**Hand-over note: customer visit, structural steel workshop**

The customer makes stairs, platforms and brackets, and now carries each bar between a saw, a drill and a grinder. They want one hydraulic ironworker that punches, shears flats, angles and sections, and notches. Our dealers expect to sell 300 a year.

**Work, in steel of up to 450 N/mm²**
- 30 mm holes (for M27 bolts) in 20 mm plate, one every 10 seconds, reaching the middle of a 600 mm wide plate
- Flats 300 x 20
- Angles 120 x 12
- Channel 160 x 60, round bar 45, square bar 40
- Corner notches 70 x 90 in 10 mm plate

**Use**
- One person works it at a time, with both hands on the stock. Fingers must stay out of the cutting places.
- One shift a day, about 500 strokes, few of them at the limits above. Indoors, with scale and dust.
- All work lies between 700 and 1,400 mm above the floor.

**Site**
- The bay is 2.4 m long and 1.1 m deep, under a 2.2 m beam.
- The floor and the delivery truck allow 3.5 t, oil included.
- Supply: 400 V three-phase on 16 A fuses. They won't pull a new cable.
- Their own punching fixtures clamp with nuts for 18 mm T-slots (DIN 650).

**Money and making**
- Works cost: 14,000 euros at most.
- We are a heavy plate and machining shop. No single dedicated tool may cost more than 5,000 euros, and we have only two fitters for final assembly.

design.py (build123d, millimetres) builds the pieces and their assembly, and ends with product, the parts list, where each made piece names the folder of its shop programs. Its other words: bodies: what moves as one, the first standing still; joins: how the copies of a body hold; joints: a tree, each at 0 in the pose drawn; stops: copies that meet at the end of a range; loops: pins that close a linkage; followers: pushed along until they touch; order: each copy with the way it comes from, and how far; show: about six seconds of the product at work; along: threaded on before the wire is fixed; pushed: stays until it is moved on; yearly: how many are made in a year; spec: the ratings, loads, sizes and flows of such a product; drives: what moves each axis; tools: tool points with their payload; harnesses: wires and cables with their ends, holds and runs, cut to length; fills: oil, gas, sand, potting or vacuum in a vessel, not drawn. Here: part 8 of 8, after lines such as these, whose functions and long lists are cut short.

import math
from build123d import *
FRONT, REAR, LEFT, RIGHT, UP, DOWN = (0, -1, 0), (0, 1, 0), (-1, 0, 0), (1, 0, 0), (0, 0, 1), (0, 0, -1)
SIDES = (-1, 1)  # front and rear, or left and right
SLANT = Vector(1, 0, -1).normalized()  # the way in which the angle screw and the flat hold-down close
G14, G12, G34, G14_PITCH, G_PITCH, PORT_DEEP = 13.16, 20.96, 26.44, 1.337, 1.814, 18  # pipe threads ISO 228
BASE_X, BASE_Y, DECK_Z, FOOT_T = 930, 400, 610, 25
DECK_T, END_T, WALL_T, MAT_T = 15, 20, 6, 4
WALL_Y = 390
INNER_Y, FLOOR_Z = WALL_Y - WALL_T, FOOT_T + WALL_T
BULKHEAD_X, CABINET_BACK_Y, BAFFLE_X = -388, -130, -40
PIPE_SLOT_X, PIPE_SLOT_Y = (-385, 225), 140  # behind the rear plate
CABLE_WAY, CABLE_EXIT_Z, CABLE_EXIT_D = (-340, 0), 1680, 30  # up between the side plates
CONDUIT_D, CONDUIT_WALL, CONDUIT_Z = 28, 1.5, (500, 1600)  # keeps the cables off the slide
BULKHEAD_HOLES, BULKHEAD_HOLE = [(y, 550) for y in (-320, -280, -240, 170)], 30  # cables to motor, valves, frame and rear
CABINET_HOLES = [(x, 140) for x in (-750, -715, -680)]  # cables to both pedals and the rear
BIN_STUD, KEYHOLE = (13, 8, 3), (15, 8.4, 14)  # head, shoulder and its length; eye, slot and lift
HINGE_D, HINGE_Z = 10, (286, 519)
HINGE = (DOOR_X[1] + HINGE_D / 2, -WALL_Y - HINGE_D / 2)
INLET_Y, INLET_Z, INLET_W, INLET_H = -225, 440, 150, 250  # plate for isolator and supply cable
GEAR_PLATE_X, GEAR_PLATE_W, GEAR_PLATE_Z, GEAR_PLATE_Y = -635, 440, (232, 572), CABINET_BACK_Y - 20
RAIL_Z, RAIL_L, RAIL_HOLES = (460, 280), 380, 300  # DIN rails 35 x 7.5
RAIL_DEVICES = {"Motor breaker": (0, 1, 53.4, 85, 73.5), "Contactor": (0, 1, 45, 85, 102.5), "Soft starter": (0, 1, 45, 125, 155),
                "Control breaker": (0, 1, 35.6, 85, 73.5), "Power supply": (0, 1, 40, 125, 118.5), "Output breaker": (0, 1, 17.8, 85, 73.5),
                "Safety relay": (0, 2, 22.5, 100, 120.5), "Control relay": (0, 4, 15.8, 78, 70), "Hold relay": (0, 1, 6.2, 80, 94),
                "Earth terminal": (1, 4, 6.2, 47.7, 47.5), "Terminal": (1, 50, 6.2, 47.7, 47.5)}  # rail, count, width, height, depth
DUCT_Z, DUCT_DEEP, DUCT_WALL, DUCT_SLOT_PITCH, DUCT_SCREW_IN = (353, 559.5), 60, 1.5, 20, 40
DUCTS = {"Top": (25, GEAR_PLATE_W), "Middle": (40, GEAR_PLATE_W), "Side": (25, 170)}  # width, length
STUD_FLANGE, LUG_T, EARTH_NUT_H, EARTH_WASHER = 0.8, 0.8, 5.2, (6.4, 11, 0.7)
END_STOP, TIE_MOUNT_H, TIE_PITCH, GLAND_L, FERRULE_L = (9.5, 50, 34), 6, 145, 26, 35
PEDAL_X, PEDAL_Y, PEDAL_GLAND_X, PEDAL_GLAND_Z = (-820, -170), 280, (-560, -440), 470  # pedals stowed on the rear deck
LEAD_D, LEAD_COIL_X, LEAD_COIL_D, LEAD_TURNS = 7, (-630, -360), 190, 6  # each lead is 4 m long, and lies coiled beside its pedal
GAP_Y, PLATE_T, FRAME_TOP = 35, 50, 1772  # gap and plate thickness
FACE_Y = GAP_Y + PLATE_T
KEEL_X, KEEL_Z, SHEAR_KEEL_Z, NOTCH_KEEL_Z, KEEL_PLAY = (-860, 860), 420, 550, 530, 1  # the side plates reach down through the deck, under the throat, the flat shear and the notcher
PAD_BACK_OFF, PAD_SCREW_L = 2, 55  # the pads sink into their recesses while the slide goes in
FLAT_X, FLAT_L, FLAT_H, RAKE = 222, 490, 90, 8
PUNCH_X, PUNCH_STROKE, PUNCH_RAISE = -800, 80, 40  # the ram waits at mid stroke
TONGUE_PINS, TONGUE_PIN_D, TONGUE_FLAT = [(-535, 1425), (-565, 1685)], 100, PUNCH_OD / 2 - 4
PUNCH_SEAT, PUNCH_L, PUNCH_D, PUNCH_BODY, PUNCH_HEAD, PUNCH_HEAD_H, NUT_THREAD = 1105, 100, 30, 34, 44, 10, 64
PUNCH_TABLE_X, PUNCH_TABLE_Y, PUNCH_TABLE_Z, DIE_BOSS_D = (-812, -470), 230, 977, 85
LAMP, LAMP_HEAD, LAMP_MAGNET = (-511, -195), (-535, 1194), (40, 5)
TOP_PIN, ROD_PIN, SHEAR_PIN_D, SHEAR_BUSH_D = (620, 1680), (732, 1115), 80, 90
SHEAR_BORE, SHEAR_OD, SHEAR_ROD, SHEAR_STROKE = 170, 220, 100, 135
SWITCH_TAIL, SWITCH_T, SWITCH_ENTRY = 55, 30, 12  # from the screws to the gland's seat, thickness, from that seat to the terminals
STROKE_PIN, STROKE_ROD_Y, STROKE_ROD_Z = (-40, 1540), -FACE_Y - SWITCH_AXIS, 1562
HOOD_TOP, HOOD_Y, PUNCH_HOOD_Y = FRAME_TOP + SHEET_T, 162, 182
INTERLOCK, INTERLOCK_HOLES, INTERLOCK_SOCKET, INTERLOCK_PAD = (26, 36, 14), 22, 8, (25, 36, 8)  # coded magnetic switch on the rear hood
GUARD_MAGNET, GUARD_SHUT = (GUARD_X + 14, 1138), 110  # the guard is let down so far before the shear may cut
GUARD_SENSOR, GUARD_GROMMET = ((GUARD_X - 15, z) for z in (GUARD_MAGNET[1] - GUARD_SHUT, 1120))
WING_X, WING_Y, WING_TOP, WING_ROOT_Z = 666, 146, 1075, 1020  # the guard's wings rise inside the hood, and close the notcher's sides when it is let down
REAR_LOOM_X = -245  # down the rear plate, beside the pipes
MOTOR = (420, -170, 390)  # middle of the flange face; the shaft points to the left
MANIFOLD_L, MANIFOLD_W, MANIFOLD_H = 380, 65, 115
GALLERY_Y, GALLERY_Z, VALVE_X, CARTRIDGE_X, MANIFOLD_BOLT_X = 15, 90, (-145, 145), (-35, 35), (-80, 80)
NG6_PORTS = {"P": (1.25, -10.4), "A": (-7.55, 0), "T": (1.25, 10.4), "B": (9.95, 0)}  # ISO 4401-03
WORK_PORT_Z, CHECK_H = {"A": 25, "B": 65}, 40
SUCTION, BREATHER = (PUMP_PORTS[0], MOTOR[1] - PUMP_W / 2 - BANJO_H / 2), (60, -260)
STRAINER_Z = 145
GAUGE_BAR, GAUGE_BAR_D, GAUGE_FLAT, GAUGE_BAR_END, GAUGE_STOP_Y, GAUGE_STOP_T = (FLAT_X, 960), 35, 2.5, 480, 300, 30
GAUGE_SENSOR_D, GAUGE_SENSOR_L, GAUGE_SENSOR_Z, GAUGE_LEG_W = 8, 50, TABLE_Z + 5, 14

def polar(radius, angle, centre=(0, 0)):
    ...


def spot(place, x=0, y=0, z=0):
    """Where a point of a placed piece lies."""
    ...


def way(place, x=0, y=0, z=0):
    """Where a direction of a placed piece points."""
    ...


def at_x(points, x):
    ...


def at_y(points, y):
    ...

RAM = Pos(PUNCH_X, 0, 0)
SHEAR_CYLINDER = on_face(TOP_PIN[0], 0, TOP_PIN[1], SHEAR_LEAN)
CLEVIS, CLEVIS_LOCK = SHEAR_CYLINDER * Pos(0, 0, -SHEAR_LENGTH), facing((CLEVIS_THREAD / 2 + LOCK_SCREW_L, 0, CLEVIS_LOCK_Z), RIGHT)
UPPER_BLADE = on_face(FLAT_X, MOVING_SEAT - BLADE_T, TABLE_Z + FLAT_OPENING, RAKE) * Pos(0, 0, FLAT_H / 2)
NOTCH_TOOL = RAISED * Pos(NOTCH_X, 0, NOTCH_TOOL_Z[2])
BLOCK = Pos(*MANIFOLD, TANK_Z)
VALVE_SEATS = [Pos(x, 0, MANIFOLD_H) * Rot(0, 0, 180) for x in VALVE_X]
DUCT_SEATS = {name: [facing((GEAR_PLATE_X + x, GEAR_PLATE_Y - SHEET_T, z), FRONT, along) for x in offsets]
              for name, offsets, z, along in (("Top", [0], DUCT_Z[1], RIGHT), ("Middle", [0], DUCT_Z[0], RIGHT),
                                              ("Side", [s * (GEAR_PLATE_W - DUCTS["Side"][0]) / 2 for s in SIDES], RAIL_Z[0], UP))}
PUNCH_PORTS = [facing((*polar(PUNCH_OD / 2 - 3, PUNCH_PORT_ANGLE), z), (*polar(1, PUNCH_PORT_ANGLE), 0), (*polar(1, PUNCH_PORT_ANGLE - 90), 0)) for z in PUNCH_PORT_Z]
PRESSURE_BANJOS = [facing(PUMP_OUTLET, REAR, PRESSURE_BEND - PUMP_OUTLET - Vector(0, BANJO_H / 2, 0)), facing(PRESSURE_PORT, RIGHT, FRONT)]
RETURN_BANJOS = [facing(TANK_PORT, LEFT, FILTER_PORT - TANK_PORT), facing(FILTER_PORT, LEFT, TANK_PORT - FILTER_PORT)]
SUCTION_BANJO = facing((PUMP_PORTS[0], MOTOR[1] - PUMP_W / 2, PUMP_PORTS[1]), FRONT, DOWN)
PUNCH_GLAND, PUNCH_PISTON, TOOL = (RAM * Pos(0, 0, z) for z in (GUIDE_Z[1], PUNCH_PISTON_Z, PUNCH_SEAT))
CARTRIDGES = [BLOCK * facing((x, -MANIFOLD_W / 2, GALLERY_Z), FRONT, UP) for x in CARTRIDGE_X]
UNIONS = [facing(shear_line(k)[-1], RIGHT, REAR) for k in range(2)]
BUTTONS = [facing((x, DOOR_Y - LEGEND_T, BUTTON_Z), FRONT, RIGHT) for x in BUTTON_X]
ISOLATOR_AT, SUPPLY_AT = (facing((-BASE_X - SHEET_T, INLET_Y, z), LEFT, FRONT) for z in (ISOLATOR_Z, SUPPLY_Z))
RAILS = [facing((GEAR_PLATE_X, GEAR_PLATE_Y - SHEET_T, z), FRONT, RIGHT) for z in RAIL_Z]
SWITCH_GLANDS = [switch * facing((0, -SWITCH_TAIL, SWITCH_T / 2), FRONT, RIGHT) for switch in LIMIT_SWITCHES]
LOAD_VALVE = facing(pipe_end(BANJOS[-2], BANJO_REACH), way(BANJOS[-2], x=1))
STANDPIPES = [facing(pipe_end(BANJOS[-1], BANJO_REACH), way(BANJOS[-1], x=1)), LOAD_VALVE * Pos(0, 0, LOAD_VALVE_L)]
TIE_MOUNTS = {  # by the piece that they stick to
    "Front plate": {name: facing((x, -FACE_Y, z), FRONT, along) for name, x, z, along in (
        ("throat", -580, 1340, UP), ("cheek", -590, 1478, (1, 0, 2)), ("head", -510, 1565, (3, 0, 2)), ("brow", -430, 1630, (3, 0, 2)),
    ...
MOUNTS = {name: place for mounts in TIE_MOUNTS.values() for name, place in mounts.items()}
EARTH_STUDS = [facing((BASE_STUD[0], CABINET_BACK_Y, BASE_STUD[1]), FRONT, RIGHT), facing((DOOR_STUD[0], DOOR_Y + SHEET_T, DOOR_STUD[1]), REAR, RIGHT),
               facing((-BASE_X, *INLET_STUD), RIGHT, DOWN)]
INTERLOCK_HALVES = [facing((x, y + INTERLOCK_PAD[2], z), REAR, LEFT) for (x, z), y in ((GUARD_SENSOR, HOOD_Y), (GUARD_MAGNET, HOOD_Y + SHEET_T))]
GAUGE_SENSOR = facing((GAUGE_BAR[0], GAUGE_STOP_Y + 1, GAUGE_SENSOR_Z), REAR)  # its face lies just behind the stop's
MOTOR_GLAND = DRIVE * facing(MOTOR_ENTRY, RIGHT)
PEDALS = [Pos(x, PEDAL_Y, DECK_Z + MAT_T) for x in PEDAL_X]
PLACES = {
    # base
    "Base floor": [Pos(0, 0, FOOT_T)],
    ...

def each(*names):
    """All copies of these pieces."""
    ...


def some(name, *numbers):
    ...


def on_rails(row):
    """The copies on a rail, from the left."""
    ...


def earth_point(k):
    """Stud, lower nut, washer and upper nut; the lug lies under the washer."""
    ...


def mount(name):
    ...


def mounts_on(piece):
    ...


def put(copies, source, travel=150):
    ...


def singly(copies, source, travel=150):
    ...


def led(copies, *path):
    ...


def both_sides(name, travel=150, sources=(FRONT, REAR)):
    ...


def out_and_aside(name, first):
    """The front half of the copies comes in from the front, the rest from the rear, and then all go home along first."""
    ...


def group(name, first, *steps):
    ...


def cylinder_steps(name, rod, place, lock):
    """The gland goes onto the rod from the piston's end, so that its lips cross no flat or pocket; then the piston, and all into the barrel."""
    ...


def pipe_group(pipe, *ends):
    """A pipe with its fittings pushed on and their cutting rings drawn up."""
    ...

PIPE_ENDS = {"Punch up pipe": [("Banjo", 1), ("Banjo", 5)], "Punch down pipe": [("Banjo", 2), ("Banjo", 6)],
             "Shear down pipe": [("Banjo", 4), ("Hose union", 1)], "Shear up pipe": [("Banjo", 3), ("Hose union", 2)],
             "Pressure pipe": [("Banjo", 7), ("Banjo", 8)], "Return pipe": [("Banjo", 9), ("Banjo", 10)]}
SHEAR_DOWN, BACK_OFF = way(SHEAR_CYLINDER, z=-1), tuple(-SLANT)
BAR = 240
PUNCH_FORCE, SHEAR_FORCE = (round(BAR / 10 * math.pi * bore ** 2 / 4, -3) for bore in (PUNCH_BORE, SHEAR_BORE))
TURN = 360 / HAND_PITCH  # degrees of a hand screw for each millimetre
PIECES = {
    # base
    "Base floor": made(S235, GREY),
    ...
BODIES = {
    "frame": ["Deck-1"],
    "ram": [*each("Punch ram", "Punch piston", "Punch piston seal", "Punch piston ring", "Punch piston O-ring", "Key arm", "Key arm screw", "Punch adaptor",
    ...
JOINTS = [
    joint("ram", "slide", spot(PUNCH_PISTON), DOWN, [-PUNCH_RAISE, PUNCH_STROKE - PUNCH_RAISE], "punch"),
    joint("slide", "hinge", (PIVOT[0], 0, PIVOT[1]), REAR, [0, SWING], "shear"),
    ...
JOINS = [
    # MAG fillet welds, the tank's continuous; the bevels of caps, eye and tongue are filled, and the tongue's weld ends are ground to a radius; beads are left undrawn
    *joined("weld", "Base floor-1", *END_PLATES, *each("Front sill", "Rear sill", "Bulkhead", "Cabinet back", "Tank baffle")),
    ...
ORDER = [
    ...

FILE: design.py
    led(["Flat blade-1"], (0, 40, 0), (0, 0, 35), (0, 560, 0)), put("Lower blade screw", FRONT, 400),
    # slide
    group("slide", "Shear slide", put(["Pivot bush-1", "Eye bush-2"], REAR), put(["Flat blade-2", "Angle blade-1"], FRONT),
          put([*each("Upper blade screw"), *some("Moving blade screw", 1, 2, 3)], REAR),
          *(put(name, way(NOTCH_TOOL, z=-1)) for name in ("Notch tool dowel", "Notch tool", "Notch tool screw"))),
    {**led(["@slide"], (0, 0, 100), (1400, 0, 0)), "aside": {pad: [0, -PAD_BACK_OFF, 0] for pad in some("Wear pad", 1, 2, 3)}},
    put("Pivot pin", FRONT, 500), put("Front pivot cap", FRONT), put("Rear pivot cap", REAR), *both_sides("Pivot cap screw"), put("Cap tail screw", REAR),
    put("Frame spacer", UP), *both_sides("Spacer screw"),
    put("Pad screw", FRONT), put("Pad lock nut", FRONT),
    *(step for k in (1, 2, 3) for step in (group(f"plug {k}", [f"Pad plug-{k}"], put([f"Wear pad-{k + 3}"], FRONT)), put([f"@plug {k}"], REAR))), put("Plug lock nut", REAR),
    put(some("Grease nipple", 1, 2, 3), FRONT), put(some("Grease nipple", 4, 5, 6, 7), REAR),
    # angle inserts and section blades go in from the front, as they are changed
    led(["Angle insert-1"], (0, 0, 80), (0, -400, 0)), led(["Angle insert-2"], (-80, 0, 0), (0, -400, 0)), put(each("Gap screw", "Fixed blade screw"), FRONT, 400),
    put(["Section blade-2"], FRONT, 400), put(some("Moving blade screw", 4, 5, 6, 7), REAR),
    group("fixed section blade", "Blade cover", put("Blade spacer", REAR), put(["Section blade-1"], REAR), put("Section blade screw", FRONT)),
    put(["@fixed section blade"], FRONT, 400), put("Blade cover screw", FRONT),
    put("Outlet flap", REAR), put(each("Flap washer")[:4], REAR), put(["Flap rod-1"], RIGHT, 650),
    # cylinders
    group("shear cylinder", "Shear barrel", *cylinder_steps("Shear", "Shear rod", SHEAR_CYLINDER, 2), put(["Eye bush-1"], REAR),
          put("Rod clevis", SHEAR_DOWN), put(["Lock screw-3"], way(CLEVIS, x=1)),
          put(some("Banjo", 11, 12), REAR), put(some("Banjo bolt", 11, 12), REAR), put("Load valve", way(LOAD_VALVE, z=1), 40),
          *(put([f"Hose standpipe-{k}"], way(place, z=1), 40) for k, place in enumerate(STANDPIPES, 1))),
    put(["@shear cylinder"], way(SHEAR_CYLINDER, x=1), 500), put(each("Top pin", "Clevis pin"), FRONT, 300), put(some("Grease nipple", 8, 9), FRONT),
    group("punch cylinder", "Punch barrel", *cylinder_steps("Punch", "Punch ram", RAM, 1),
          group("ram guide", "Ram guide", put("Ram bush", UP, 200), put(["Grease nipple-10"], REAR)),
          put(["@ram guide"], DOWN, 200), put("Ram guide screw", DOWN, 200), put("Key arm", FRONT), put("Key arm screw", FRONT), put("Punch adaptor", DOWN),
          put("Head plate", DOWN), put("Head plate screw", DOWN)),
    put(["@punch cylinder"], LEFT, 600), put("Tongue pin", FRONT, 300), put("Pin keeper", REAR), put("Keeper screw", REAR), *both_sides("Tongue screw"),
    # punch tooling
    put("Punch", LEFT, 250), put("Punch sleeve", DOWN, 110), put("Coupling nut", DOWN, 140),
    group("stripper", "Stripper", put("Stripper post", DOWN, 200), put("Stripper nut", UP, 200), put("Post lock nut", UP)), put(["@stripper"], DOWN, 120),
    group("punch die", "Punch die holder", put("Punch die", UP), put("Die screw", LEFT)),

    *singly(each("T-slot nut")[::-1], LEFT, 300), put(["@punch die"], LEFT, 400), *both_sides("Punch clamp strip"), put("Holder stud", UP, 120), put("Holder nut", UP, 100),
    put("Front punch table", FRONT, 300), put("Rear punch table", REAR, 300), *out_and_aside("Punch table screw", (0, 0, 26)),
    # power unit
    led(["Tank gasket-1"], (0, 0, 30), (0, -400, 0)),
    group("suction", "Tank cover", put("Suction grommet", UP), put("Suction pipe", UP, 300), put("Strainer", DOWN), put("Suction banjo", UP), put("Breather", UP)),
    led(["@suction"], (0, 0, 175), (0, -400, 0)), put("Tank cover screw", UP, 60),
    group("pump set", each("Motor housing", "Motor cowl", "Motor shaft"), put("Motor gland", DOWN), put("Motor hub", LEFT),
          put("Coupling spider", LEFT), put("Bell housing", LEFT, 200),
          *(led([screw], (34, 0, 0), (0, 0, 3 * (place.position.Z - MOTOR[2]))) for screw, place in zip(each("Motor screw"), PLACES["Motor screw"])),
          group("pump", each("Pump housing", "Pump shaft"), put("Pump hub", RIGHT)), put(["@pump"], LEFT), put("Pump screw", LEFT)),
    led(["@pump set"], (0, 0, 5), (0, 900, 0)), *out_and_aside("Bell foot screw", (0, 0, 32)), put("Suction banjo bolt", FRONT, 300),
    led(["Manifold-1"], (0, 0, 20), (0, 500, 0)),
    put("Manifold screw", UP, 130), put("Pilot check valve", UP, 60), led(each("Directional valve"), (0, 0, 8), (0, 500, 0)),
    put("Valve screw", UP, 100), put("Pressure gauge", UP, 60),
    put(each("Relief valve", "Unloading valve"), FRONT, 100), led(["Return filter-1"], (0, 0, 130), (0, -400, 0)), put("Filter screw", UP, 100),
    put("Drain plug", FRONT), put("Level gauge", REAR), put("Level gauge screw", REAR),
    # pipes
    put("Clamp saddle", REAR), *(pipe_group(pipe, *ends) for pipe, ends in PIPE_ENDS.items()),
    led(["@Pressure pipe"], (5, 5, 0), (0, 700, 0)), put(["Banjo bolt-7"], REAR, 700), led(["Banjo bolt-8"], (50, 0, 0), (0, 500, 0)),
    led(["@Return pipe"], (-20, 0, 4), (0, -700, 0)), led(some("Banjo bolt", 9, 10), (-50, 0, 0), (0, -700, 20)),
    *(led([f"@{pipe}"], (0, 12, 0), (0, 0, 420), (0, 600, 0)) for pipe in ("Punch up pipe", "Punch down pipe")),
    led(["@Shear down pipe", "@Shear up pipe"], (0, 12, 0), (0, 0, 400), (0, 600, 0)),
    led(some("Banjo bolt", 1, 2, 3, 4), (0, 50, 0), (0, 400, 30)), put(some("Banjo bolt", 5, 6), way(PUNCH_PORTS[0], z=1)),
    put("Clamp cap", REAR), put("Pipe clamp screw", REAR), put("Slot cover", REAR, 400), put("Slot cover screw", UP), put("Front mat", FRONT, 400), put("Rear mat", REAR, 400),
    # outlets of the shears
    led(["Offcut chute-1"], (0, 0, 8), (0, 500, 0)), put("Chute screw", UP, 60),
    put("Flat shear flap", REAR), put(each("Flap washer")[4:], REAR), put(["Flap rod-2"], RIGHT, 650),
    *both_sides("Flap rod washer", 40, (LEFT, RIGHT)), *both_sides("Flap rod screw", 40, (LEFT, RIGHT)),
    # stroke controls
    put("Punch switch rod", UP, 600), *singly(some("Switch dog", 1, 2), UP, 400), put(some("Dog screw", 1, 2), FRONT), put("Stroke pin", FRONT),
    group("stroke rod", "Shear switch rod", *singly(["Switch dog-4", "Switch dog-3", "Stroke guide-1"], LEFT, 350), *singly(["Stroke fork-1", "Stroke guide-2"], RIGHT, 300),
          put(some("Dog screw", 3, 4, 5), FRONT)),
    put(["@stroke rod"], FRONT), put("Stroke guide screw", FRONT), put("Switch post", FRONT), put("Switch plate", FRONT), put("Switch plate screw", FRONT),
    *(put([f"Limit switch-{k}", f"Switch plunger-{k}"], FRONT) for k in (1, 2, 3, 4)), put("Limit switch screw", FRONT),
    led(some("Switch gland", 1, 2), (12, 0, 0), (0, -300, 0)), put(some("Switch gland", 3, 4), UP),
    put(mounts_on("Front plate")[:-1], FRONT), led([mount("keel")], (0, -30, 0), (30, 0, 0), (0, -400, 0)),
    put(mounts_on("Rear plate")[:-1], REAR), led([mount("riser 7")], (0, 2, 0), (30, 0, 0), (0, 400, 0)),
    group("arm cover", "Arm cover", put("Arm cover nut", UP)), put(["@arm cover"], FRONT, 200), put("Arm cover screw", DOWN, 60),
    # cabinet
    led(mounts_on("Deck"), (0, 0, -30), (0, -450, 0)), led(mounts_on("Tank top"), (0, 0, 30), (0, -150, 0)),
    led(mounts_on("Bulkhead"), (-40, 0, 0), (0, -350, 0)), led(mounts_on("Base floor"), (0, 0, 250), (0, -350, 0)),
    led(mounts_on("Left end plate"), (60, 0, 0), (0, -350, 0)),
    led(some("Bulkhead grommet", 1, 2, 3), (60, 0, 0), (0, -350, 0)), led(["Bulkhead grommet-4"], (60, 0, 0), (0, 350, 0)),
    *(led([copy], (0, -20, 0), (0, 0, 120), (0, -350, 0)) for copy in earth_point(1)[1:]),
    led(each("Cabinet grommet"), (0, -20, 0), (0, 0, 150), (0, -350, 0)), put("Gear plate post", FRONT, 350),
    group("switchgear", "Gear plate", put("DIN rail", FRONT), put("Rail screw", FRONT), put(each("Gear plate nut")[:4], REAR),
          *singly(on_rails(0) + on_rails(1), RIGHT, 450),
          put(some("End stop", 1, 3), LEFT, 200), put(some("End stop", 2, 4), RIGHT, 200), put("End stop screw", FRONT),
          put(each("Top duct", "Middle duct", "Side duct"), FRONT), put("Duct screw", FRONT), put(each("Gear plate nut")[4:], REAR)),
    put(["@switchgear"], FRONT, 400), put("Gear plate screw", FRONT, 350), put(each("Top duct lid", "Middle duct lid", "Side duct lid"), FRONT, 350),
    put("Pedal gland", REAR),
    # notcher
    group("notch die", "Notch die holder", *singly(each("Notch knife"), UP), put("Knife screw", UP)), put(["@notch die"], RIGHT, 400),
    *both_sides("Notch clamp strip"), put("Notch holder screw", UP), *out_and_aside("Notch setting screw", (-58, 0, 0)), put("Notch table", RIGHT, 400), put("Notch table screw", UP, 60),
    *(group(f"finger {k}", [f"Notch finger-{k}"], put([f"Finger lock nut-{k}"], UP), put([f"Finger tip screw-{k}"], UP)) for k in (1, 2)),
    put(["@finger 1"], FRONT, 300), put(["@finger 2"], REAR, 300), *both_sides("Finger screw", 300), put("Table rule", UP, 20),
    # tables, fences and hold-downs
    put("Table spacer", UP, 40), put("Shear table", FRONT, 400), put("Shear table screw", UP, 60),
    put("Hold-down screw", tuple(SLANT), 170), put(["Screw grip-1"], BACK_OFF), put(["Grip pin-1"], FRONT),
    put("Flat hold-down", FRONT, 400), put("Clamp knob", FRONT),
    group("angle hold-down", "Angle hold-down", put("Screw sleeve", FRONT), put("Angle guide bar", FRONT), put("Guide bar washer", FRONT), put("Guide bar screw", FRONT),
          put("Angle screw", BACK_OFF, 300), put(["Screw grip-2"], BACK_OFF), put(["Grip pin-2"], FRONT)),
    put(["@angle hold-down"], FRONT, 300),
    group("section hold-down", "Section plate", *both_sides("Section upright", sources=(LEFT, RIGHT)),
          group("section fence", "Section fence", put("Fence brace", LEFT), put("Fence dowel", REAR)), put(["@section fence"], FRONT),
          put("Brace washer", FRONT), put("Brace screw", FRONT)),
    put(["@section hold-down"], FRONT, 300), put("Hold-down washer", FRONT), put("Hold-down bolt", FRONT),
    led(["Punch fence-1"], (0, -600, 0)), put("Guide key", UP, 60), put(each("Notch fence", "Shear guide"), UP, 60),
    led([*some("Slot nut", 1, 3), "Guide nut-1"], (0, 0, -20), (0, -400, 0)), led(some("Slot nut", 2, 4), (0, 0, -20), (0, 400, 0)),
    put("Gauge bar", REAR), put("Gauge stop", REAR, 250), put("Gauge end washer", REAR), put("Gauge end screw", REAR), put("Lever washer", UP, 40),
    put(each("Clamping lever")[:-1], UP, 40), put(["Clamping lever-6"], LEFT, 40), put("Gauge sensor", REAR), put("Gauge sensor nut", REAR),
    # hoods, panels and loose equipment
    *both_sides("Punch hood post"), *both_sides("Shear hood post"), group("lamp", "Work lamp", put("Lamp magnet", DOWN)), put(["@lamp"], FRONT, 300),
    group("Front middle hood", "Front middle hood", put(some("Access nut", 3, 4), REAR)), put(["@Front middle hood"], FRONT, 400), put("Rear middle hood", REAR, 400),
    group("Front punch hood", "Front punch hood", put(some("Access nut", 1, 2), REAR)), put(["@Front punch hood"], FRONT, 400), put("Rear punch hood", REAR, 400),
    group("Front shear hood", "Front shear hood", put(["Guard nut-1"], REAR)), put(["@Front shear hood"], FRONT, 400),
    group("Rear shear hood", "Rear shear hood", put(["Guard nut-2"], FRONT), put(["Interlock pad-1"], REAR), put(mounts_on("Rear shear hood"), FRONT)),
    put(["@Rear shear hood"], REAR, 400),
    *both_sides("Punch hood screw"), *both_sides("Shear hood screw"), put(some("Hood tab screw", 1, 2), FRONT), put(["Hood tab screw-3"], REAR), put("Hood top screw", UP),
    put("Access plate", FRONT), put("Access screw", FRONT),
    group("guard", "Notch guard", put(each("Front guard wing", "Rear guard wing"), LEFT), put(["Interlock pad-2"], REAR)),
    led(["@guard"], (0, 0, WING_ROOT_Z - WING_TOP), (400, 0, 0)), *both_sides("Guard knob"),
    put(each("Hood grommet", "Guard sensor", "Guard actuator"), REAR), put("Interlock screw", REAR),
    put("Press nut", UP), put("Section screw", UP, 600), put(["Screw grip-3"], UP), put("Press foot", DOWN), put(some("Grip pin", 3, 4), RIGHT, 60),
    put("Front panel", FRONT), put("Rear panel", REAR), *both_sides("Panel screw"),
    group("bin", "Scrap bin", put("Bin floor", DOWN), put("Bin handle", RIGHT), put("Bin handle screw", LEFT, 30)),
    put("Bin screw", RIGHT), led(["@bin"], (0, 0, KEYHOLE[2]), (200, 0, 0)),
    *(put([f"Foot switch-{k}", f"Pedal-{k}"], REAR, 400) for k in (1, 2)), put("Bar blade", REAR, 400),
    # the cabinet is closed when all cables are in
    put("Door seal", FRONT),
    group("door", "Door", put("Hinge upper half", RIGHT), *singly(earth_point(2), REAR), put(mounts_on("Door"), REAR),
          put("Legend plate", FRONT), put(each("Pilot lamp", "Pilot lens"), FRONT),
          put(each("Stop button", "Stop mushroom"), FRONT), put(each("Start button", "Start cap"), FRONT),
          *(put([f"Selector-{k}", f"Selector knob-{k}"], FRONT) for k in (1, 2)), put("Contact block", REAR),
          put(each("Latch housing", "Latch handle"), FRONT), put("Latch nut", REAR)),
    {**led(["@door"], (0, 0, 15), (0, -200, 0)), "turn": {"at": (*HINGE, HINGE_Z[0]), "axis": UP, "angle": 90}},
    *(led([copy], (0, INLET_Y + INNER_Y, 0), (-200, 0, 0)) for copy in each("Latch cam", "Latch screw")),
    group("inlet", "Inlet plate", *singly(earth_point(3), RIGHT), put(each("Isolator", "Isolator knob"), LEFT), put("Isolator contacts", RIGHT),
          put("Supply gland", LEFT), put("Supply gland nut", RIGHT)),
    put(["@inlet"], LEFT, 200), put("Inlet screw", LEFT),
]


# ---------------------------------------------------------------- wiring

# Supplies and loads
# 400 V three-phase, 16 A: supply cable, isolator 32 A, motor breaker D20, contactor, soft starter set to 33 A, pump motor 7.5 kW, 14.5 A (motor cable)
# 24 V DC, 5 A: control breaker C4 on two phases, power supply, output breaker C6; it feeds
#   the pilot lamp (door loom) and the work lamp of 5 W (frame loom)
#   safety relay 1, through the soft starter's fault contact. The stop button drops it on two channels, and the start button sets it if the contactor
#     has opened (door loom); its first contact holds the contactor, and the second, in series, gives "+24V safe" to valves and pedals
#   safety relay 2, which reads both channels of the notch guard's switch (rear loom) and breaks the shear's down valve and its unloading feed;
#     it sets only on "Shear idle", so neither a held pedal nor a stuck relay gives a stroke as the guard is shut
#   selector 2 (punch, off, shear), which feeds one pedal at a time, as there is one pump (pedal cables); a pedal works its down relay through the
#     lower limit switch for as long as it is held, and when it is let go its up relay through the upper one (frame loom)
#   selector 1 (inch, run, auto): in run and auto it closes "Return" for both up relays; in inch and run it passes the shear pedal on as "Shear cut".
#     In auto the held pedal feeds the back gauge's sensor instead, so the cut waits for the stock (rear loom); the hold relay then bridges the sensor,
#     never the pedal, and the slide stays down until the pedal is let go
#   four valve solenoids of 1.25 A, one relay each, with each down relay breaking its up valve's feed; any relay shuts the unloading valve (valve loom)
# Earth: the supply's earth terminal bonds rail and gear plate, and by a wire the inlet plate; motor, base and door have a terminal and a wire each
MOTOR_AMPS, SOLENOID_AMPS, COIL_AMPS = 14.5, 1.25, 0.1
LIMITS = [("Punch pedal down", "Punch limit down"), ("Punch pedal up", "Punch limit up"), ("Shear pedal up", "Shear limit up"), ("Shear cut", "Shear limit down")]
SOLENOIDS = {f"{axis} {move} valve": spot(BLOCK, x + s * 59, -15, MANIFOLD_H + CHECK_H + 70)
             for axis, x in zip(("Punch", "Shear"), VALVE_X) for move, s in zip(("down", "up"), SIDES)}
VALVES, SAFE = [*SOLENOIDS, "Unloading valve"], "+24V safe"
MAINS, ISOLATED, FUSED, SWITCHED, CONTROL_MAINS = ([f"{stage}L{k}" for k in (1, 2, 3)] for stage in ("", 1, 2, 3, 4))
DOOR_DEVICES = [("+24V", "0V"), ("S11", "S12", "S21", "S22"), ("S33", "Start"), ("0V", "Return", "Shear pedal down", "Shear cut"), (SAFE, "Punch feed", "Shear feed")]
STRIP = {  # the terminals from the left; the machine's cables go to their lower clamps
    "supply": ["PE"], "base": ["PE"], "motor": ["PE", "U", "V", "W"],
    **{axis: [f"{axis} feed", f"{axis} pedal down", f"{axis} pedal up"] for axis in ("Punch", "Shear")},
    "rear": ["G11", "G12", "G21", "G22", "Shear pedal down", "0V", "Shear cut"],
    "frame": [*(net for nets in LIMITS for net in nets), "+24V", "0V"],
    "valves": [net for valve in VALVES for net in (valve, "0V")],
    "door": [*dict.fromkeys(net for nets in DOOR_DEVICES for net in nets), "PE"],
}
STRIP_NETS = [net for nets in STRIP.values() for net in nets]
STRIP_NETS[1] = "0V"  # the upper clamp of the base's earth terminal earths the 24 V supply, so that a fault to the frame can't start a stroke
LOW_TIER, HIGH_TIER, UPPER, LOWER = 22, 42, 1, -1  # a row of clamps: how far from the rail, and on which side
POWER_CLAMPS = [("Motor breaker-1", UPPER, HIGH_TIER, ISOLATED), ("Motor breaker-1", LOWER, HIGH_TIER, FUSED),
                ("Contactor-1", UPPER, HIGH_TIER, FUSED), ("Contactor-1", LOWER, HIGH_TIER, SWITCHED),
                ("Soft starter-1", UPPER, HIGH_TIER, SWITCHED), ("Soft starter-1", LOWER, HIGH_TIER, ["U", "V", "W"]),
                ("Control breaker-1", UPPER, HIGH_TIER, ISOLATED[:2]), ("Control breaker-1", LOWER, HIGH_TIER, CONTROL_MAINS[:2]),
                ("Power supply-1", LOWER, HIGH_TIER, [*CONTROL_MAINS[:2], "PE"])]
CONTROL_CLAMPS = [("Contactor-1", UPPER, LOW_TIER, ["Motor on", "0V", "Start", "S34"]), ("Soft starter-1", UPPER, LOW_TIER, ["+24V", "Ready"]),
                  ("Soft starter-1", LOWER, LOW_TIER, ["+24V", "Motor on", "0V"]),
                  ("Power supply-1", UPPER, LOW_TIER, ["24V supply", "0V"]),
                  ("Output breaker-1", UPPER, LOW_TIER, ["24V supply"]), ("Output breaker-1", LOWER, LOW_TIER, ["+24V"]),
                  ("Safety relay-1", UPPER, LOW_TIER, ["Ready", "Motor on", "0V"]), ("Safety relay-1", UPPER, HIGH_TIER, ["+24V", "Motor on", SAFE]),
                  ("Safety relay-1", LOWER, LOW_TIER, ["S11", "S12", "S33"]), ("Safety relay-1", LOWER, HIGH_TIER, ["S21", "S22", "S34"]),
                  ("Safety relay-2", UPPER, LOW_TIER, [SAFE, "Shear idle", "0V"]),
                  ("Safety relay-2", UPPER, HIGH_TIER, ["Shear down", "Shear down valve", "Shear load", "Unloading valve"]),
                  ("Safety relay-2", LOWER, LOW_TIER, ["G11", "G12"]), ("Safety relay-2", LOWER, HIGH_TIER, ["G21", "G22"]),
                  ("Hold relay-1", UPPER, LOW_TIER, ["Shear limit down"]), ("Hold relay-1", UPPER, HIGH_TIER, ["0V"]),
                  ("Hold relay-1", LOWER, LOW_TIER, ["Shear pedal down"]), ("Hold relay-1", LOWER, HIGH_TIER, ["Shear cut"]),
                  *(row for axis, k, down in (("Punch", 1, ["Punch down valve", "Unloading valve"]), ("Shear", 3, ["Shear down", "Shear load"])) for row in (
                      (f"Control relay-{k}", UPPER, LOW_TIER, [f"{axis} idle", *down]),
                      (f"Control relay-{k}", LOWER, LOW_TIER, [SAFE, f"{axis} limit down", "0V"]), (f"Control relay-{k}", LOWER, HIGH_TIER, [SAFE]),
                      (f"Control relay-{k + 1}", UPPER, LOW_TIER, [f"{axis} up valve", "Unloading valve"]),
                      (f"Control relay-{k + 1}", LOWER, LOW_TIER, [f"{axis} idle", f"{axis} limit up", "Return"]), (f"Control relay-{k + 1}", LOWER, HIGH_TIER, [SAFE])))]
NET_AMPS = {"PE": 0, **dict.fromkeys([*ISOLATED, *FUSED, *SWITCHED, "U", "V", "W"], MOTOR_AMPS), **dict.fromkeys(CONTROL_MAINS, 0.5),
            **dict.fromkeys(["24V supply", "+24V", "Motor on", SAFE, "0V"], 4.5),
            **dict.fromkeys([*VALVES, "Punch idle", "Shear idle", "Shear down", "Shear load"], SOLENOID_AMPS)}


def place_of(copy):
    name, _, number = copy.rpartition("-")
    return PLACES[name][int(number) - 1]


def clamps(copy, side, tier, count):
    """Ferrules in a row of clamps of a rail device."""
    width, height = RAIL_DEVICES[copy.rpartition("-")[0]][2:4]
    return {"on": copy, "by": "ferrule", "at": spot(place_of(copy), 0, side * height / 2, tier), "out": (0, 0, side), "row": RIGHT, "pitch": width / (count + 0.5)}


def terminals(first, count, side=LOWER):
    """Ferrules in neighbouring terminals."""
    (width, height), copies = RAIL_DEVICES["Terminal"][2:4], on_rails(1)
    middle = spot(place_of(copies[first]), (count - 1) * width / 2, side * height / 2, LOW_TIER)
    return {"on": copies[first + count // 2], "by": "ferrule", "at": middle, "out": (0, 0, side), "row": RIGHT, "pitch": width}


def strip(name):
    """The lower clamps of one group of terminals."""
    names = list(STRIP)
    return terminals(sum(len(STRIP[before]) for before in names[:names.index(name)]), len(STRIP[name]))


def control_terminals():
    """First terminal and count of each group whose wires enter the duct through one slot."""
    groups = []
    for k, net in enumerate(STRIP_NETS):
        if net not in STRIP["motor"]:
            joins = groups and sum(groups[-1]) == k and groups[-1][1] < 4 and net not in STRIP_NETS[groups[-1][0]:k]
            groups[-1:] = [(groups[-1][0], groups[-1][1] + 1)] if joins else [*groups[-1:], (k, 1)]
    return groups


def chains(rows, size, amps=None):
    """Wires that lead each net from clamp to clamp, in the order of the rows; two wires in a clamp share a twin ferrule."""
    pins = {}
    for end, nets in rows.items():
        for k, net in enumerate(nets, 1):
            pins.setdefault(net, []).append(f"{end}.{k}")
    return [[net, a, b, "2.5 mm2 green-yellow" if net == "PE" else size, min(NET_AMPS.get(net, COIL_AMPS), amps or MOTOR_AMPS)]
            for net, chain in pins.items() for a, b in zip(chain, chain[1:])]


def dressed(start, *rest, duct=None):
    """A run that is bent by hand at its corners; start and end are (name, point)."""
    *corners, end = rest
    points = [start[1], *corners, end[1]]
    length = sum(math.dist(a, b) for a, b in zip(points, points[1:])) - 3 * (len(corners) - (not duct))
    return {"via": [start[0], round(length, 1), *corners, end[0]], "dressed": True, **({"in": duct} if duct else {})}


def panel_wiring(name, devices, groups, side, tier, size):
    """A trunk runs along the top duct, down a side duct and back along the middle one, with a branch to each row of clamps."""
    rows = {f"{copy} {'top' if up > 0 else 'bottom'}{' front' * (level != tier)}": (clamps(copy, up, level, len(nets)), nets) for copy, up, level, nets in devices}
    rows |= {f"X{first + 1}": (terminals(first, count, UPPER), STRIP_NETS[first:first + count]) for first, count in groups}
    y, corner_x = spot(RAILS[0], z=tier + 2)[1], spot(DUCT_SEATS["Side"][side > 0])[0]
    tees = {end: (GEAR_PLATE_X + DUCT_SLOT_PITCH * round((row["at"][0] - GEAR_PLATE_X) / DUCT_SLOT_PITCH), y, DUCT_Z[row["at"][2] > RAIL_Z[0]]) for end, (row, _) in rows.items()}
    trunk = sorted(set(tees.values()), key=lambda p: abs(p[0] - corner_x) * math.copysign(1, RAIL_Z[0] - p[2]))
    lone = {end: inner for end, inner in (trunk[:2], trunk[:-3:-1]) if list(tees.values()).count(end) == 1}  # here the trunk itself turns off
    forks = [point for point in trunk if point not in lone]
    stations = {point: (f"tee {k}", point) for k, point in enumerate(forks, 1)}
    duct_at = dict(zip(DUCT_Z, ("Middle duct-1", "Top duct-1")))
    runs = [dressed(stations[a], stations[b], duct=duct_at[a[2]]) if a[2] == b[2] else
            dressed(stations[a], (corner_x, y, a[2]), (corner_x, y, b[2]), stations[b], duct=f"Side duct-{1 + (side > 0)}") for a, b in zip(forks, forks[1:])]
    for end, (row, _) in rows.items():
        start, tee = Vector(row["at"]) + Vector(row["out"]) * 5, tees[end]
        before_slot = (tee[0], (start.Y + y) / 2, tee[2] - row["out"][2] * (DUCTS["Top" if tee[2] > RAIL_Z[0] else "Middle"][0] / 2 + 3))
        turn_off = [(tee[0], y, tee[2] + 5)] if tee[2] > RAIL_Z[0] else [before_slot, tee]
        runs.append(dressed((end, tuple(start)), *(turn_off if tee in lone else [before_slot]), stations[lone.get(tee, tee)]))
    return {"name": name, "after": "Duct screw-1", "ends": {end: row for end, (row, _) in rows.items()},
            "holds": {tee: {"at": point, "along": RIGHT} for tee, point in stations.values()}, "runs": runs,
            "wires": chains({end: rows[end][1] for end in sorted(rows, key=lambda end: trunk.index(tees[end]))}, size)}


def isolator_clamps(side):
    return {"on": "Isolator contacts-1", "by": "ferrule", "at": spot(ISOLATOR_AT, 0, side * 32, -52), "out": (0, 0, side), "row": REAR, "pitch": 13}


def earth_lug(k):
    stud = EARTH_STUDS[k - 1]
    return {"on": f"Earth stud-{k}", "by": "ring M6", "at": spot(stud, z=STUD_FLANGE + EARTH_NUT_H), "out": way(stud, x=1), "row": way(stud, z=1)}


def ties(bundles):
    """A cable tie on each of these mounts, round a bundle of that diameter."""
    return {name: {"tie": mount(name), "at": spot(MOUNTS[name], z=TIE_MOUNT_H + d / 2), "along": way(MOUNTS[name], x=1)} for name, d in bundles.items()}


def tied(*names):
    """A run from mount to mount, with a little slack."""
    lengths = [round(math.dist(spot(MOUNTS[a]), spot(MOUNTS[b])) * (1.01 + 0.1 * (1 - Vector(way(MOUNTS[a], x=1)).dot(Vector(way(MOUNTS[b], x=1)))))) for a, b in zip(names, names[1:])]
    return [*(item for pair in zip(names, lengths) for item in pair), names[-1]]


def numbered(name, first, last):
    return [f"{name} {k}" for k in range(first, last + 1)]


def cable(kind, d, end, group, pins, amps, colours=("brown", "blue", "black")):
    """A cable from a device to these pins of a group of terminals."""
    return {"kind": kind, "d": d, "from": end, "to": "cabinet",
            "cores": [[STRIP[group][pin - 1], str(k), str(pin), colour, amps * (colour != "green-yellow")] for k, (pin, colour) in enumerate(zip(pins, colours), 1)]}


def through_bulkhead(k):
    return [at_x(BULKHEAD_HOLES, BULKHEAD_X + u)[k] for u in (25, -15)]


def into_cabinet(k):
    return [at_y(CABINET_HOLES, CABINET_BACK_Y + v)[k] for v in (60, 15, -15)]


def hose(name, k, length):
    return {"name": name, "after": "Pipe clamp screw-1",
            "ends": {end: {"on": f"{piece}-{k}", "by": "fitting", "at": spot(PLACES[piece][k - 1], z=FERRULE_L), "out": way(PLACES[piece][k - 1], z=1)}
                     for end, piece in (("pipe", "Hose union"), ("cylinder", "Hose standpipe"))},
            "runs": [["pipe", length, "cylinder"]],
            "cables": [{"kind": "hydraulic hose DN10, two wire braids, 330 bar", "d": 17, "from": "pipe", "to": "cylinder"}]}


def pedal_cable(name, k, inside):
    """The lead reaches every working place. Stowed, it lies coiled between its pedal and the gland."""
    x, s, step = PEDAL_GLAND_X[k - 1], SIDES[k - 1], 30
    pedal, gland, centre = spot(PEDALS[k - 1], 0, 85, 12), (x, WALL_Y + 8, PEDAL_GLAND_Z), (LEAD_COIL_X[k - 1], PEDAL_Y)
    coil = [(*polar(LEAD_COIL_D / 2, 90 + s * angle, centre), DECK_Z + MAT_T + LEAD_D / 2 + (LEAD_D + 1) * angle / 360) for angle in range(0, 360 * LEAD_TURNS, step)]
    lead = [(pedal[0] - s * 50, BASE_Y + 20, pedal[2]), *coil, (x, BASE_Y + 45, DECK_Z + 30), (x, BASE_Y + 70, PEDAL_GLAND_Z + 45)]
    length = round(sum(math.dist(a, b) for a, b in zip([pedal, *lead], [*lead, gland])) * 1.015, -1)
    return {"name": f"{name} pedal cable", "after": f"Foot switch-{k}",
            "ends": {"pedal": {"on": f"Foot switch-{k}", "by": "lead", "at": pedal, "out": REAR}, "cabinet": strip(name)},
            "holds": {"gland": {"by": f"Pedal gland-{k}", "at": gland, "along": FRONT}},
            "runs": [["pedal", length, *lead, "gland", inside, (x, 200, 330), *into_cabinet(k - 1), "cabinet"]],
            "cables": [cable("3x0.75 rubber cable", LEAD_D, "pedal", name, (1, 2, 3), COIL_AMPS, ("brown", "black", "grey"))]}


LAMP_LOOP = {name: {"by": "tape", "on": "Work lamp-1", "at": (LAMP[0], LAMP[1] + behind, PUNCH_TABLE_Z + z), "along": along}
             for name, behind, z, along in (("neck", 14, 100, RIGHT), ("foot", 19, 26, LEFT))}  # the spare length is looped at the gooseneck
FRAME_CABLE_WAY = at_x([(-GAP_Y, CABLE_EXIT_Z), (0, CONDUIT_Z[1] + 20), (0, CONDUIT_Z[0] - 20), (-GAP_Y - PLATE_T / 2, KEEL_Z - 10)], CABLE_WAY[0])
GUARD_CABLE_WAY = [at_y([GUARD_GROMMET], HOOD_Y + v)[0] for v in (8, -12)]
POWER_WIRING = panel_wiring("Power wiring", POWER_CLAMPS, [(2, 4)], -1, HIGH_TIER, "4 mm2 black 600 V")
POWER_WIRING["ends"]["isolator"] = isolator_clamps(UPPER)
POWER_WIRING["runs"].append(["isolator", 140, "tee 3"])
POWER_WIRING["wires"] += [[net, f"isolator.{k}", f"Motor breaker-1 top.{k}", "4 mm2 black 600 V", MOTOR_AMPS] for k, net in enumerate(ISOLATED, 1)]

HARNESSES = [
    {"name": "Supply cable", "after": "Supply gland nut-1",
     "ends": {"mains": {"by": "open", "at": spot(SUPPLY_AT, z=60), "out": RIGHT}, "jacket": {"by": "strip", "at": spot(SUPPLY_AT, z=-22), "along": RIGHT},
              "isolator": isolator_clamps(LOWER), "earth": {**strip("supply"), "after": "@inlet"}},
     "holds": {"gland": {"by": "Supply gland-1", "at": spot(SUPPLY_AT, z=10), "along": RIGHT}},
     "runs": [["mains", 50, "gland", 32, "jacket", 100, "isolator"], ["jacket", 290, (-860, INLET_Y, 230), "earth"]],
     "cables": [{"kind": "4x4 rubber cable 600 V", "d": 12, "from": "mains", "to": "jacket",
                 "cores": [[net, str(k), str(k), colour, 15 * (net != "PE")] for k, (net, colour) in enumerate(zip([*MAINS, "PE"], ("brown", "black", "grey", "green-yellow")), 1)]}],
     "wires": [*([net, f"jacket.{k}", f"isolator.{k}", f"4 mm2 {colour} 600 V", 15] for k, (net, colour) in enumerate(zip(MAINS, ("brown", "black", "grey")), 1)),
               ["PE", "jacket.4", "earth.1", "4 mm2 green-yellow 600 V"]]},
    POWER_WIRING,
    panel_wiring("Control wiring", CONTROL_CLAMPS, control_terminals(), 1, LOW_TIER, "0.75 mm2 blue"),
    {"name": "Base earth", "after": "Gear plate screw-1", "ends": {"terminal": strip("base"), "stud": earth_lug(1)}, "runs": [["terminal", 140, spot(EARTH_STUDS[0], 45, 0, 7), "stud"]],
     "wires": [["PE", "terminal.1", "stud.1", "4 mm2 green-yellow"]]},
    {"name": "Inlet earth", "after": "Supply gland nut-1", "ends": {"terminal": {**terminals(0, 1, UPPER), "after": "@inlet"}, "stud": earth_lug(3)},
     "holds": ties({"inlet": 4}), "runs": [["terminal", 145, (-800, -210, 323), "inlet", 95, "stud"]], "wires": [["PE", "terminal.1", "stud.1", "4 mm2 green-yellow"]]},
    {"name": "Door loom", "after": "Latch nut-1",
     "ends": {**{f"device {k}": {"on": f"Contact block-{k}", "by": "ferrule", "at": spot(button, 0, -20, -30), "out": DOWN, "row": RIGHT, "pitch": 6.5}
                 for k, button in enumerate(BUTTONS, 1)}, "stud": earth_lug(2), "cabinet": {**strip("door"), "after": "@door"}},
     "holds": ties({"button 1": 4, "button 2": 7, "button 3": 8, "button 4": 9.5, "button 5": 11, "jamb": 12}),
     "runs": [*([f"device {k}", 70, f"button {k}"] for k in range(1, 6)), ["button 1", 70, "button 2", 70, "button 3", 70, "button 4", 70, "button 5"], ["stud", 80, "button 5"],
              {"via": ["button 5", 220, "jamb", 285, "cabinet"], "cover": "spiral"}],
     "wires": chains({**{f"device {k}": nets for k, nets in enumerate(DOOR_DEVICES, 1)}, "stud": ["PE"], "cabinet": STRIP["door"]}, "0.75 mm2 blue flex", 2 * COIL_AMPS)},
    {"name": "Frame loom", "after": "@lamp",
     "ends": {"lamp": {"on": "Work lamp-1", "by": "lead", "at": (LAMP[0] - 22, LAMP[1], PUNCH_TABLE_Z + 19), "out": UP}, "cabinet": strip("frame"),
              **{f"limit {k}": {"on": f"Limit switch-{k}", "by": "screw", "at": spot(gland, z=-SWITCH_ENTRY), "out": way(gland, z=1)} for k, gland in enumerate(SWITCH_GLANDS, 1)}},
     "holds": {**ties({"throat": 7, "cheek": 7, "head": 13, "brow": 13, "crown": 6, "switches": 10, "keel": 17, "frame": 17}), **LAMP_LOOP,
               **{f"gland {k}": {"by": f"Switch gland-{k}", "at": spot(gland, z=15), "along": way(gland, z=1)} for k, gland in enumerate(SWITCH_GLANDS, 1)},
               "way": {"at": (CABLE_WAY[0], -FACE_Y - 5, CABLE_EXIT_Z), "along": REAR}},
     "runs": [["lamp", 100, "neck", 145, "foot", 400, (-599, -150, 1127), "throat", 146, (-590, -FACE_Y - 16, TONGUE_PINS[0][1]), *tied("cheek", "head")],
              ["limit 1", 25, "gland 1", 265, "head"], ["limit 2", 25, "gland 2", 143, "head"],
              ["limit 3", 25, "gland 3", 104, "switches", 105, "way"], ["limit 4", 25, "gland 4", 120, *tied("crown", "switches")],
              {"via": [*tied("head", "brow"), 115, "way", 1510, *FRAME_CABLE_WAY, "keel", 425, *through_bulkhead(2), "frame", 395, "cabinet"], "cover": "ties"}],
     "cables": [*(cable("2x0.75 cable", 6, f"limit {k}", "frame", (2 * k - 1, 2 * k), COIL_AMPS) for k in (1, 2, 3, 4)),
                cable("2x0.75 cable", 7, "lamp", "frame", (9, 10), 0.2)]},
    {"name": "Rear loom", "after": "@lamp",
     "ends": {"guard": {"on": "Guard sensor-1", "by": "M8 4", "at": spot(INTERLOCK_HALVES[0], 0, INTERLOCK[1] / 2 + INTERLOCK_SOCKET, INTERLOCK[2] / 2), "out": UP},
              "sensor": {"on": "Gauge sensor-1", "by": "lead", "at": spot(GAUGE_SENSOR, z=GAUGE_SENSOR_L), "out": REAR}, "cabinet": strip("rear")},
     "holds": ties({**dict.fromkeys((*TIE_MOUNTS["Rear shear hood"], *TIE_MOUNTS["Rear plate"]), 4.5), **dict.fromkeys(numbered("riser", 4, 7), 8)})
     | {"leg": {"tie": "Gauge stop-1", "at": (GAUGE_BAR[0], GAUGE_STOP_Y + GAUGE_STOP_T + 2.3, GAUGE_BAR[1] - 42), "along": (-1, 0, 1)}},
     "runs": [["guard", 128, *GUARD_CABLE_WAY, *tied("guard 1", "guard 2"), 130, *tied(*numbered("nose", 1, 3), *numbered("hood", 1, 5), *numbered("riser", 1, 4))],
              ["sensor", 145, "leg", 600, "gauge", 100, "riser 4"],
              {"via": [*tied(*numbered("riser", 4, 7)), 1020, (REAR_LOOM_X - 20, PIPE_SLOT_Y, 510), *through_bulkhead(3), *into_cabinet(2), "cabinet"], "cover": "ties"}],
     "cables": [cable("4x0.25 cable", 4.5, "guard", "rear", (1, 2, 3, 4), COIL_AMPS, ("brown", "white", "blue", "black")),
                cable("3x0.34 PUR cable", 4.5, "sensor", "rear", (5, 6, 7), COIL_AMPS)]},
    {"name": "Valve loom", "after": "@lamp",
     "ends": {**{name: {"on": f"Directional valve-{k // 2 + 1}", "by": "screw", "at": at, "out": FRONT} for k, (name, at) in enumerate(SOLENOIDS.items())},
              "Unloading valve": {"on": "Unloading valve-1", "by": "screw", "at": spot(CARTRIDGES[1], 48, 0, 36), "out": UP}, "cabinet": strip("valves")},
     "holds": ties({"deck right": 12.5, "deck middle": 12.5, "deck left": 16, "valves": 16}),
     "runs": [["Unloading valve", 310, "deck right"], ["Punch down valve", 320, (-225, -FACE_Y - 20, 480), "deck left"], ["Punch up valve", 355, (-150, -FACE_Y - 20, 490), "deck left"],
              ["Shear down valve", 290, "deck right"], ["Shear up valve", 365, "deck right"],
              {"via": [*tied("deck right", "deck middle", "deck left"), 355, *through_bulkhead(1), "valves", 335, "cabinet"], "cover": "ties"}],
     "cables": [cable("2x0.75 cable", 6, name, "valves", (2 * k - 1, 2 * k), SOLENOID_AMPS) for k, name in enumerate(VALVES, 1)]},
    {"name": "Motor cable", "after": "@lamp",
     "ends": {"box": {"on": "Motor housing-1", "by": "screw", "at": spot(MOTOR_GLAND, z=-12), "out": DOWN}, "cabinet": strip("motor")},
     "holds": {"gland": {"by": "Motor gland-1", "at": spot(MOTOR_GLAND, z=15), "along": DOWN}, **ties(dict.fromkeys((*TIE_MOUNTS["Tank top"], "motor", "floor"), 11))},
     "runs": [["box", 25, "gland", 148, *tied(*TIE_MOUNTS["Tank top"]), 690, *through_bulkhead(0), "motor", 447, "floor", 320, "cabinet"]],
     "cables": [cable("4x2.5 cable 600 V", 11, "box", "motor", (1, 2, 3, 4), MOTOR_AMPS, ("green-yellow", "brown", "black", "grey"))]},
    pedal_cable("Punch", 1, 850), pedal_cable("Shear", 2, 915), hose("Shear down hose", 1, 410), hose("Shear up hose", 2, 410),
]

# ---------------------------------------------------------------- oil, 20 L/min

def valve_port(k, name):
    return spot(BLOCK * VALVE_SEATS[k], *NG6_PORTS[name], -3)


def oil(start, end, bar=BAR, bore=6):
    return {"of": "mineral oil", "bar": bar, "in": start, "out": end, "bore": bore}


FLOWS = [oil((*SUCTION, STRAINER_Z), spot(SUCTION_BANJO, z=-8), bar=0, bore=14),  # strainer to pump
         *(oil(spot(PRESSURE_BANJOS[0], z=-8), valve_port(k, "P")) for k in (0, 1)),  # pump to both valves
         *(oil(valve_port(0, name), spot(RAM * place, z=-PORT_DEEP - 8)) for name, place in zip("AB", PUNCH_PORTS)),  # to the punch cylinder
         *(oil(valve_port(1, name), spot(union, z=-5)) for name, union in zip("BA", UNIONS)),  # to the shear cylinder's hoses
         *(oil(valve_port(k, "T"), spot(RETURN_BANJOS[1], z=-8), bar=3) for k in (0, 1))]  # back through the filter

product = {
    "name": "Hydraulic ironworker, 90 t",
    "yearly": 300,
    "pieces": {name: piece if "bought" in piece else {"folder": name.lower().replace(" ", "_").replace("-", "_"), **piece} for name, piece in PIECES.items()},
    "bodies": BODIES,
    "joins": JOINS,
    "joints": JOINTS,
    "loops": [{"between": ["shear rod", "slide"], "at": (ROD_PIN[0], 0, ROD_PIN[1]), "axis": REAR},
              {"between": ["stroke rod", "slide"], "type": "slot", "at": (STROKE_PIN[0], STROKE_ROD_Y, STROKE_PIN[1]), "axis": REAR, "along": UP}],
    "stops": [{"joint": "punch", "at": -PUNCH_RAISE, "between": ["Punch piston-1", "Punch cylinder cap-1"]},
              {"joint": "punch", "at": PUNCH_STROKE - PUNCH_RAISE, "between": ["Punch piston-1", "Punch gland-1"]},
              {"joint": "shear cylinder", "at": 0, "between": ["Shear piston-1", "Shear cylinder cap-1"]},
              {"joint": "shear cylinder", "at": SHEAR_STROKE, "between": ["Shear piston-1", "Shear gland-1"]}],
    "followers": [{"joint": "flat hold-down", "between": ["Flat hold-down-1", "Hold-down screw-1"], "pushed": True},
                  *({"joint": f"limit {k}", "between": [f"Switch plunger-{k}", f"Switch dog-{k}"], "toward": -1} for k in (1, 2, 3, 4))],
    # 20 L/min at 240 bar, for one cylinder at a time; a cylinder's brake is its pilot check valve
    "drives": [{"joint": "punch", "by": ["Punch barrel-1", "Punch piston-1"], "rated": PUNCH_FORCE, "peak": PUNCH_FORCE, "speed": 8.8, "brake": True},
               {"joint": "shear cylinder", "by": ["Shear barrel-1", "Shear piston-1"], "rated": SHEAR_FORCE, "peak": SHEAR_FORCE, "speed": 14.7, "brake": True},
               {"joint": "pump", "by": ["Motor housing-1", "Motor shaft-1"], "rated": 49.4, "peak": 110, "speed": 8700, "brake": False}],
    # the payloads are the heaviest tool sets; the cutting forces stand under "work"
    "tools": [{"on": "Punch-1", "at": spot(TOOL, z=-PUNCH_L), "payload_kg": 30},
              {"on": "Flat blade-2", "at": spot(UPPER_BLADE, z=-FLAT_H / 2), "payload_kg": 30}],
    "fills": [{"in": "Base floor-1", "of": "mineral oil", "litres": 130}],  # the tank is floor, sills, bulkhead and right end plate together
    "harnesses": HARNESSES,
    "order": ORDER,
    "show": [{"move": {"punch": -PUNCH_RAISE, "hold-down screw": 27 * TURN, "angle screw": -30 * TURN, "section screw": 40 * TURN, "notch guard": GUARD_SHUT}, "seconds": 1.2},
             {"move": {"punch": PUNCH_STROKE - PUNCH_RAISE, "pump": 720}, "seconds": 1.3}, {"move": {"punch": 0, "pump": 1080}, "seconds": 0.7},
             {"move": {"shear cylinder": SHEAR_STROKE, "pump": 1800}, "seconds": 1.5}, {"move": {"shear cylinder": 0, "pump": 2160}, "seconds": 1},
             {"move": {"hold-down screw": 0, "angle screw": 0, "section screw": 0, "notch guard": 0}, "seconds": 0.8}],
    "spec": {"size": [2070, 937, 1912], "grams": 3088000,
             "volts": 400, "watts": 7500, "flows": FLOWS,
             "mates": [*(["Manifold-1", "NG6 subplate", spot(BLOCK * seat), UP] for seat in VALVE_SEATS), ["Punch bed-1", "T-slot 18"]],
             "work": [{"drive": "punch", "by": "fluid", "out": "punch", "travel": PUNCH_STROKE, "newtons": 900000, "rated": PUNCH_FORCE},
                      # the heaviest cut, a 330 x 20 flat laid at the pivot's end of the blades, as a moment on the slide
                      {"drive": "shear cylinder", "by": "fluid", "out": "shear", "travel": 8.1, "newtons": 470e6, "rated": SHEAR_FORCE}],
             "loads": [{"in": copy, "bar": BAR} for copy in each("Punch barrel", "Shear barrel", "Manifold", "Pressure pipe")]},
}
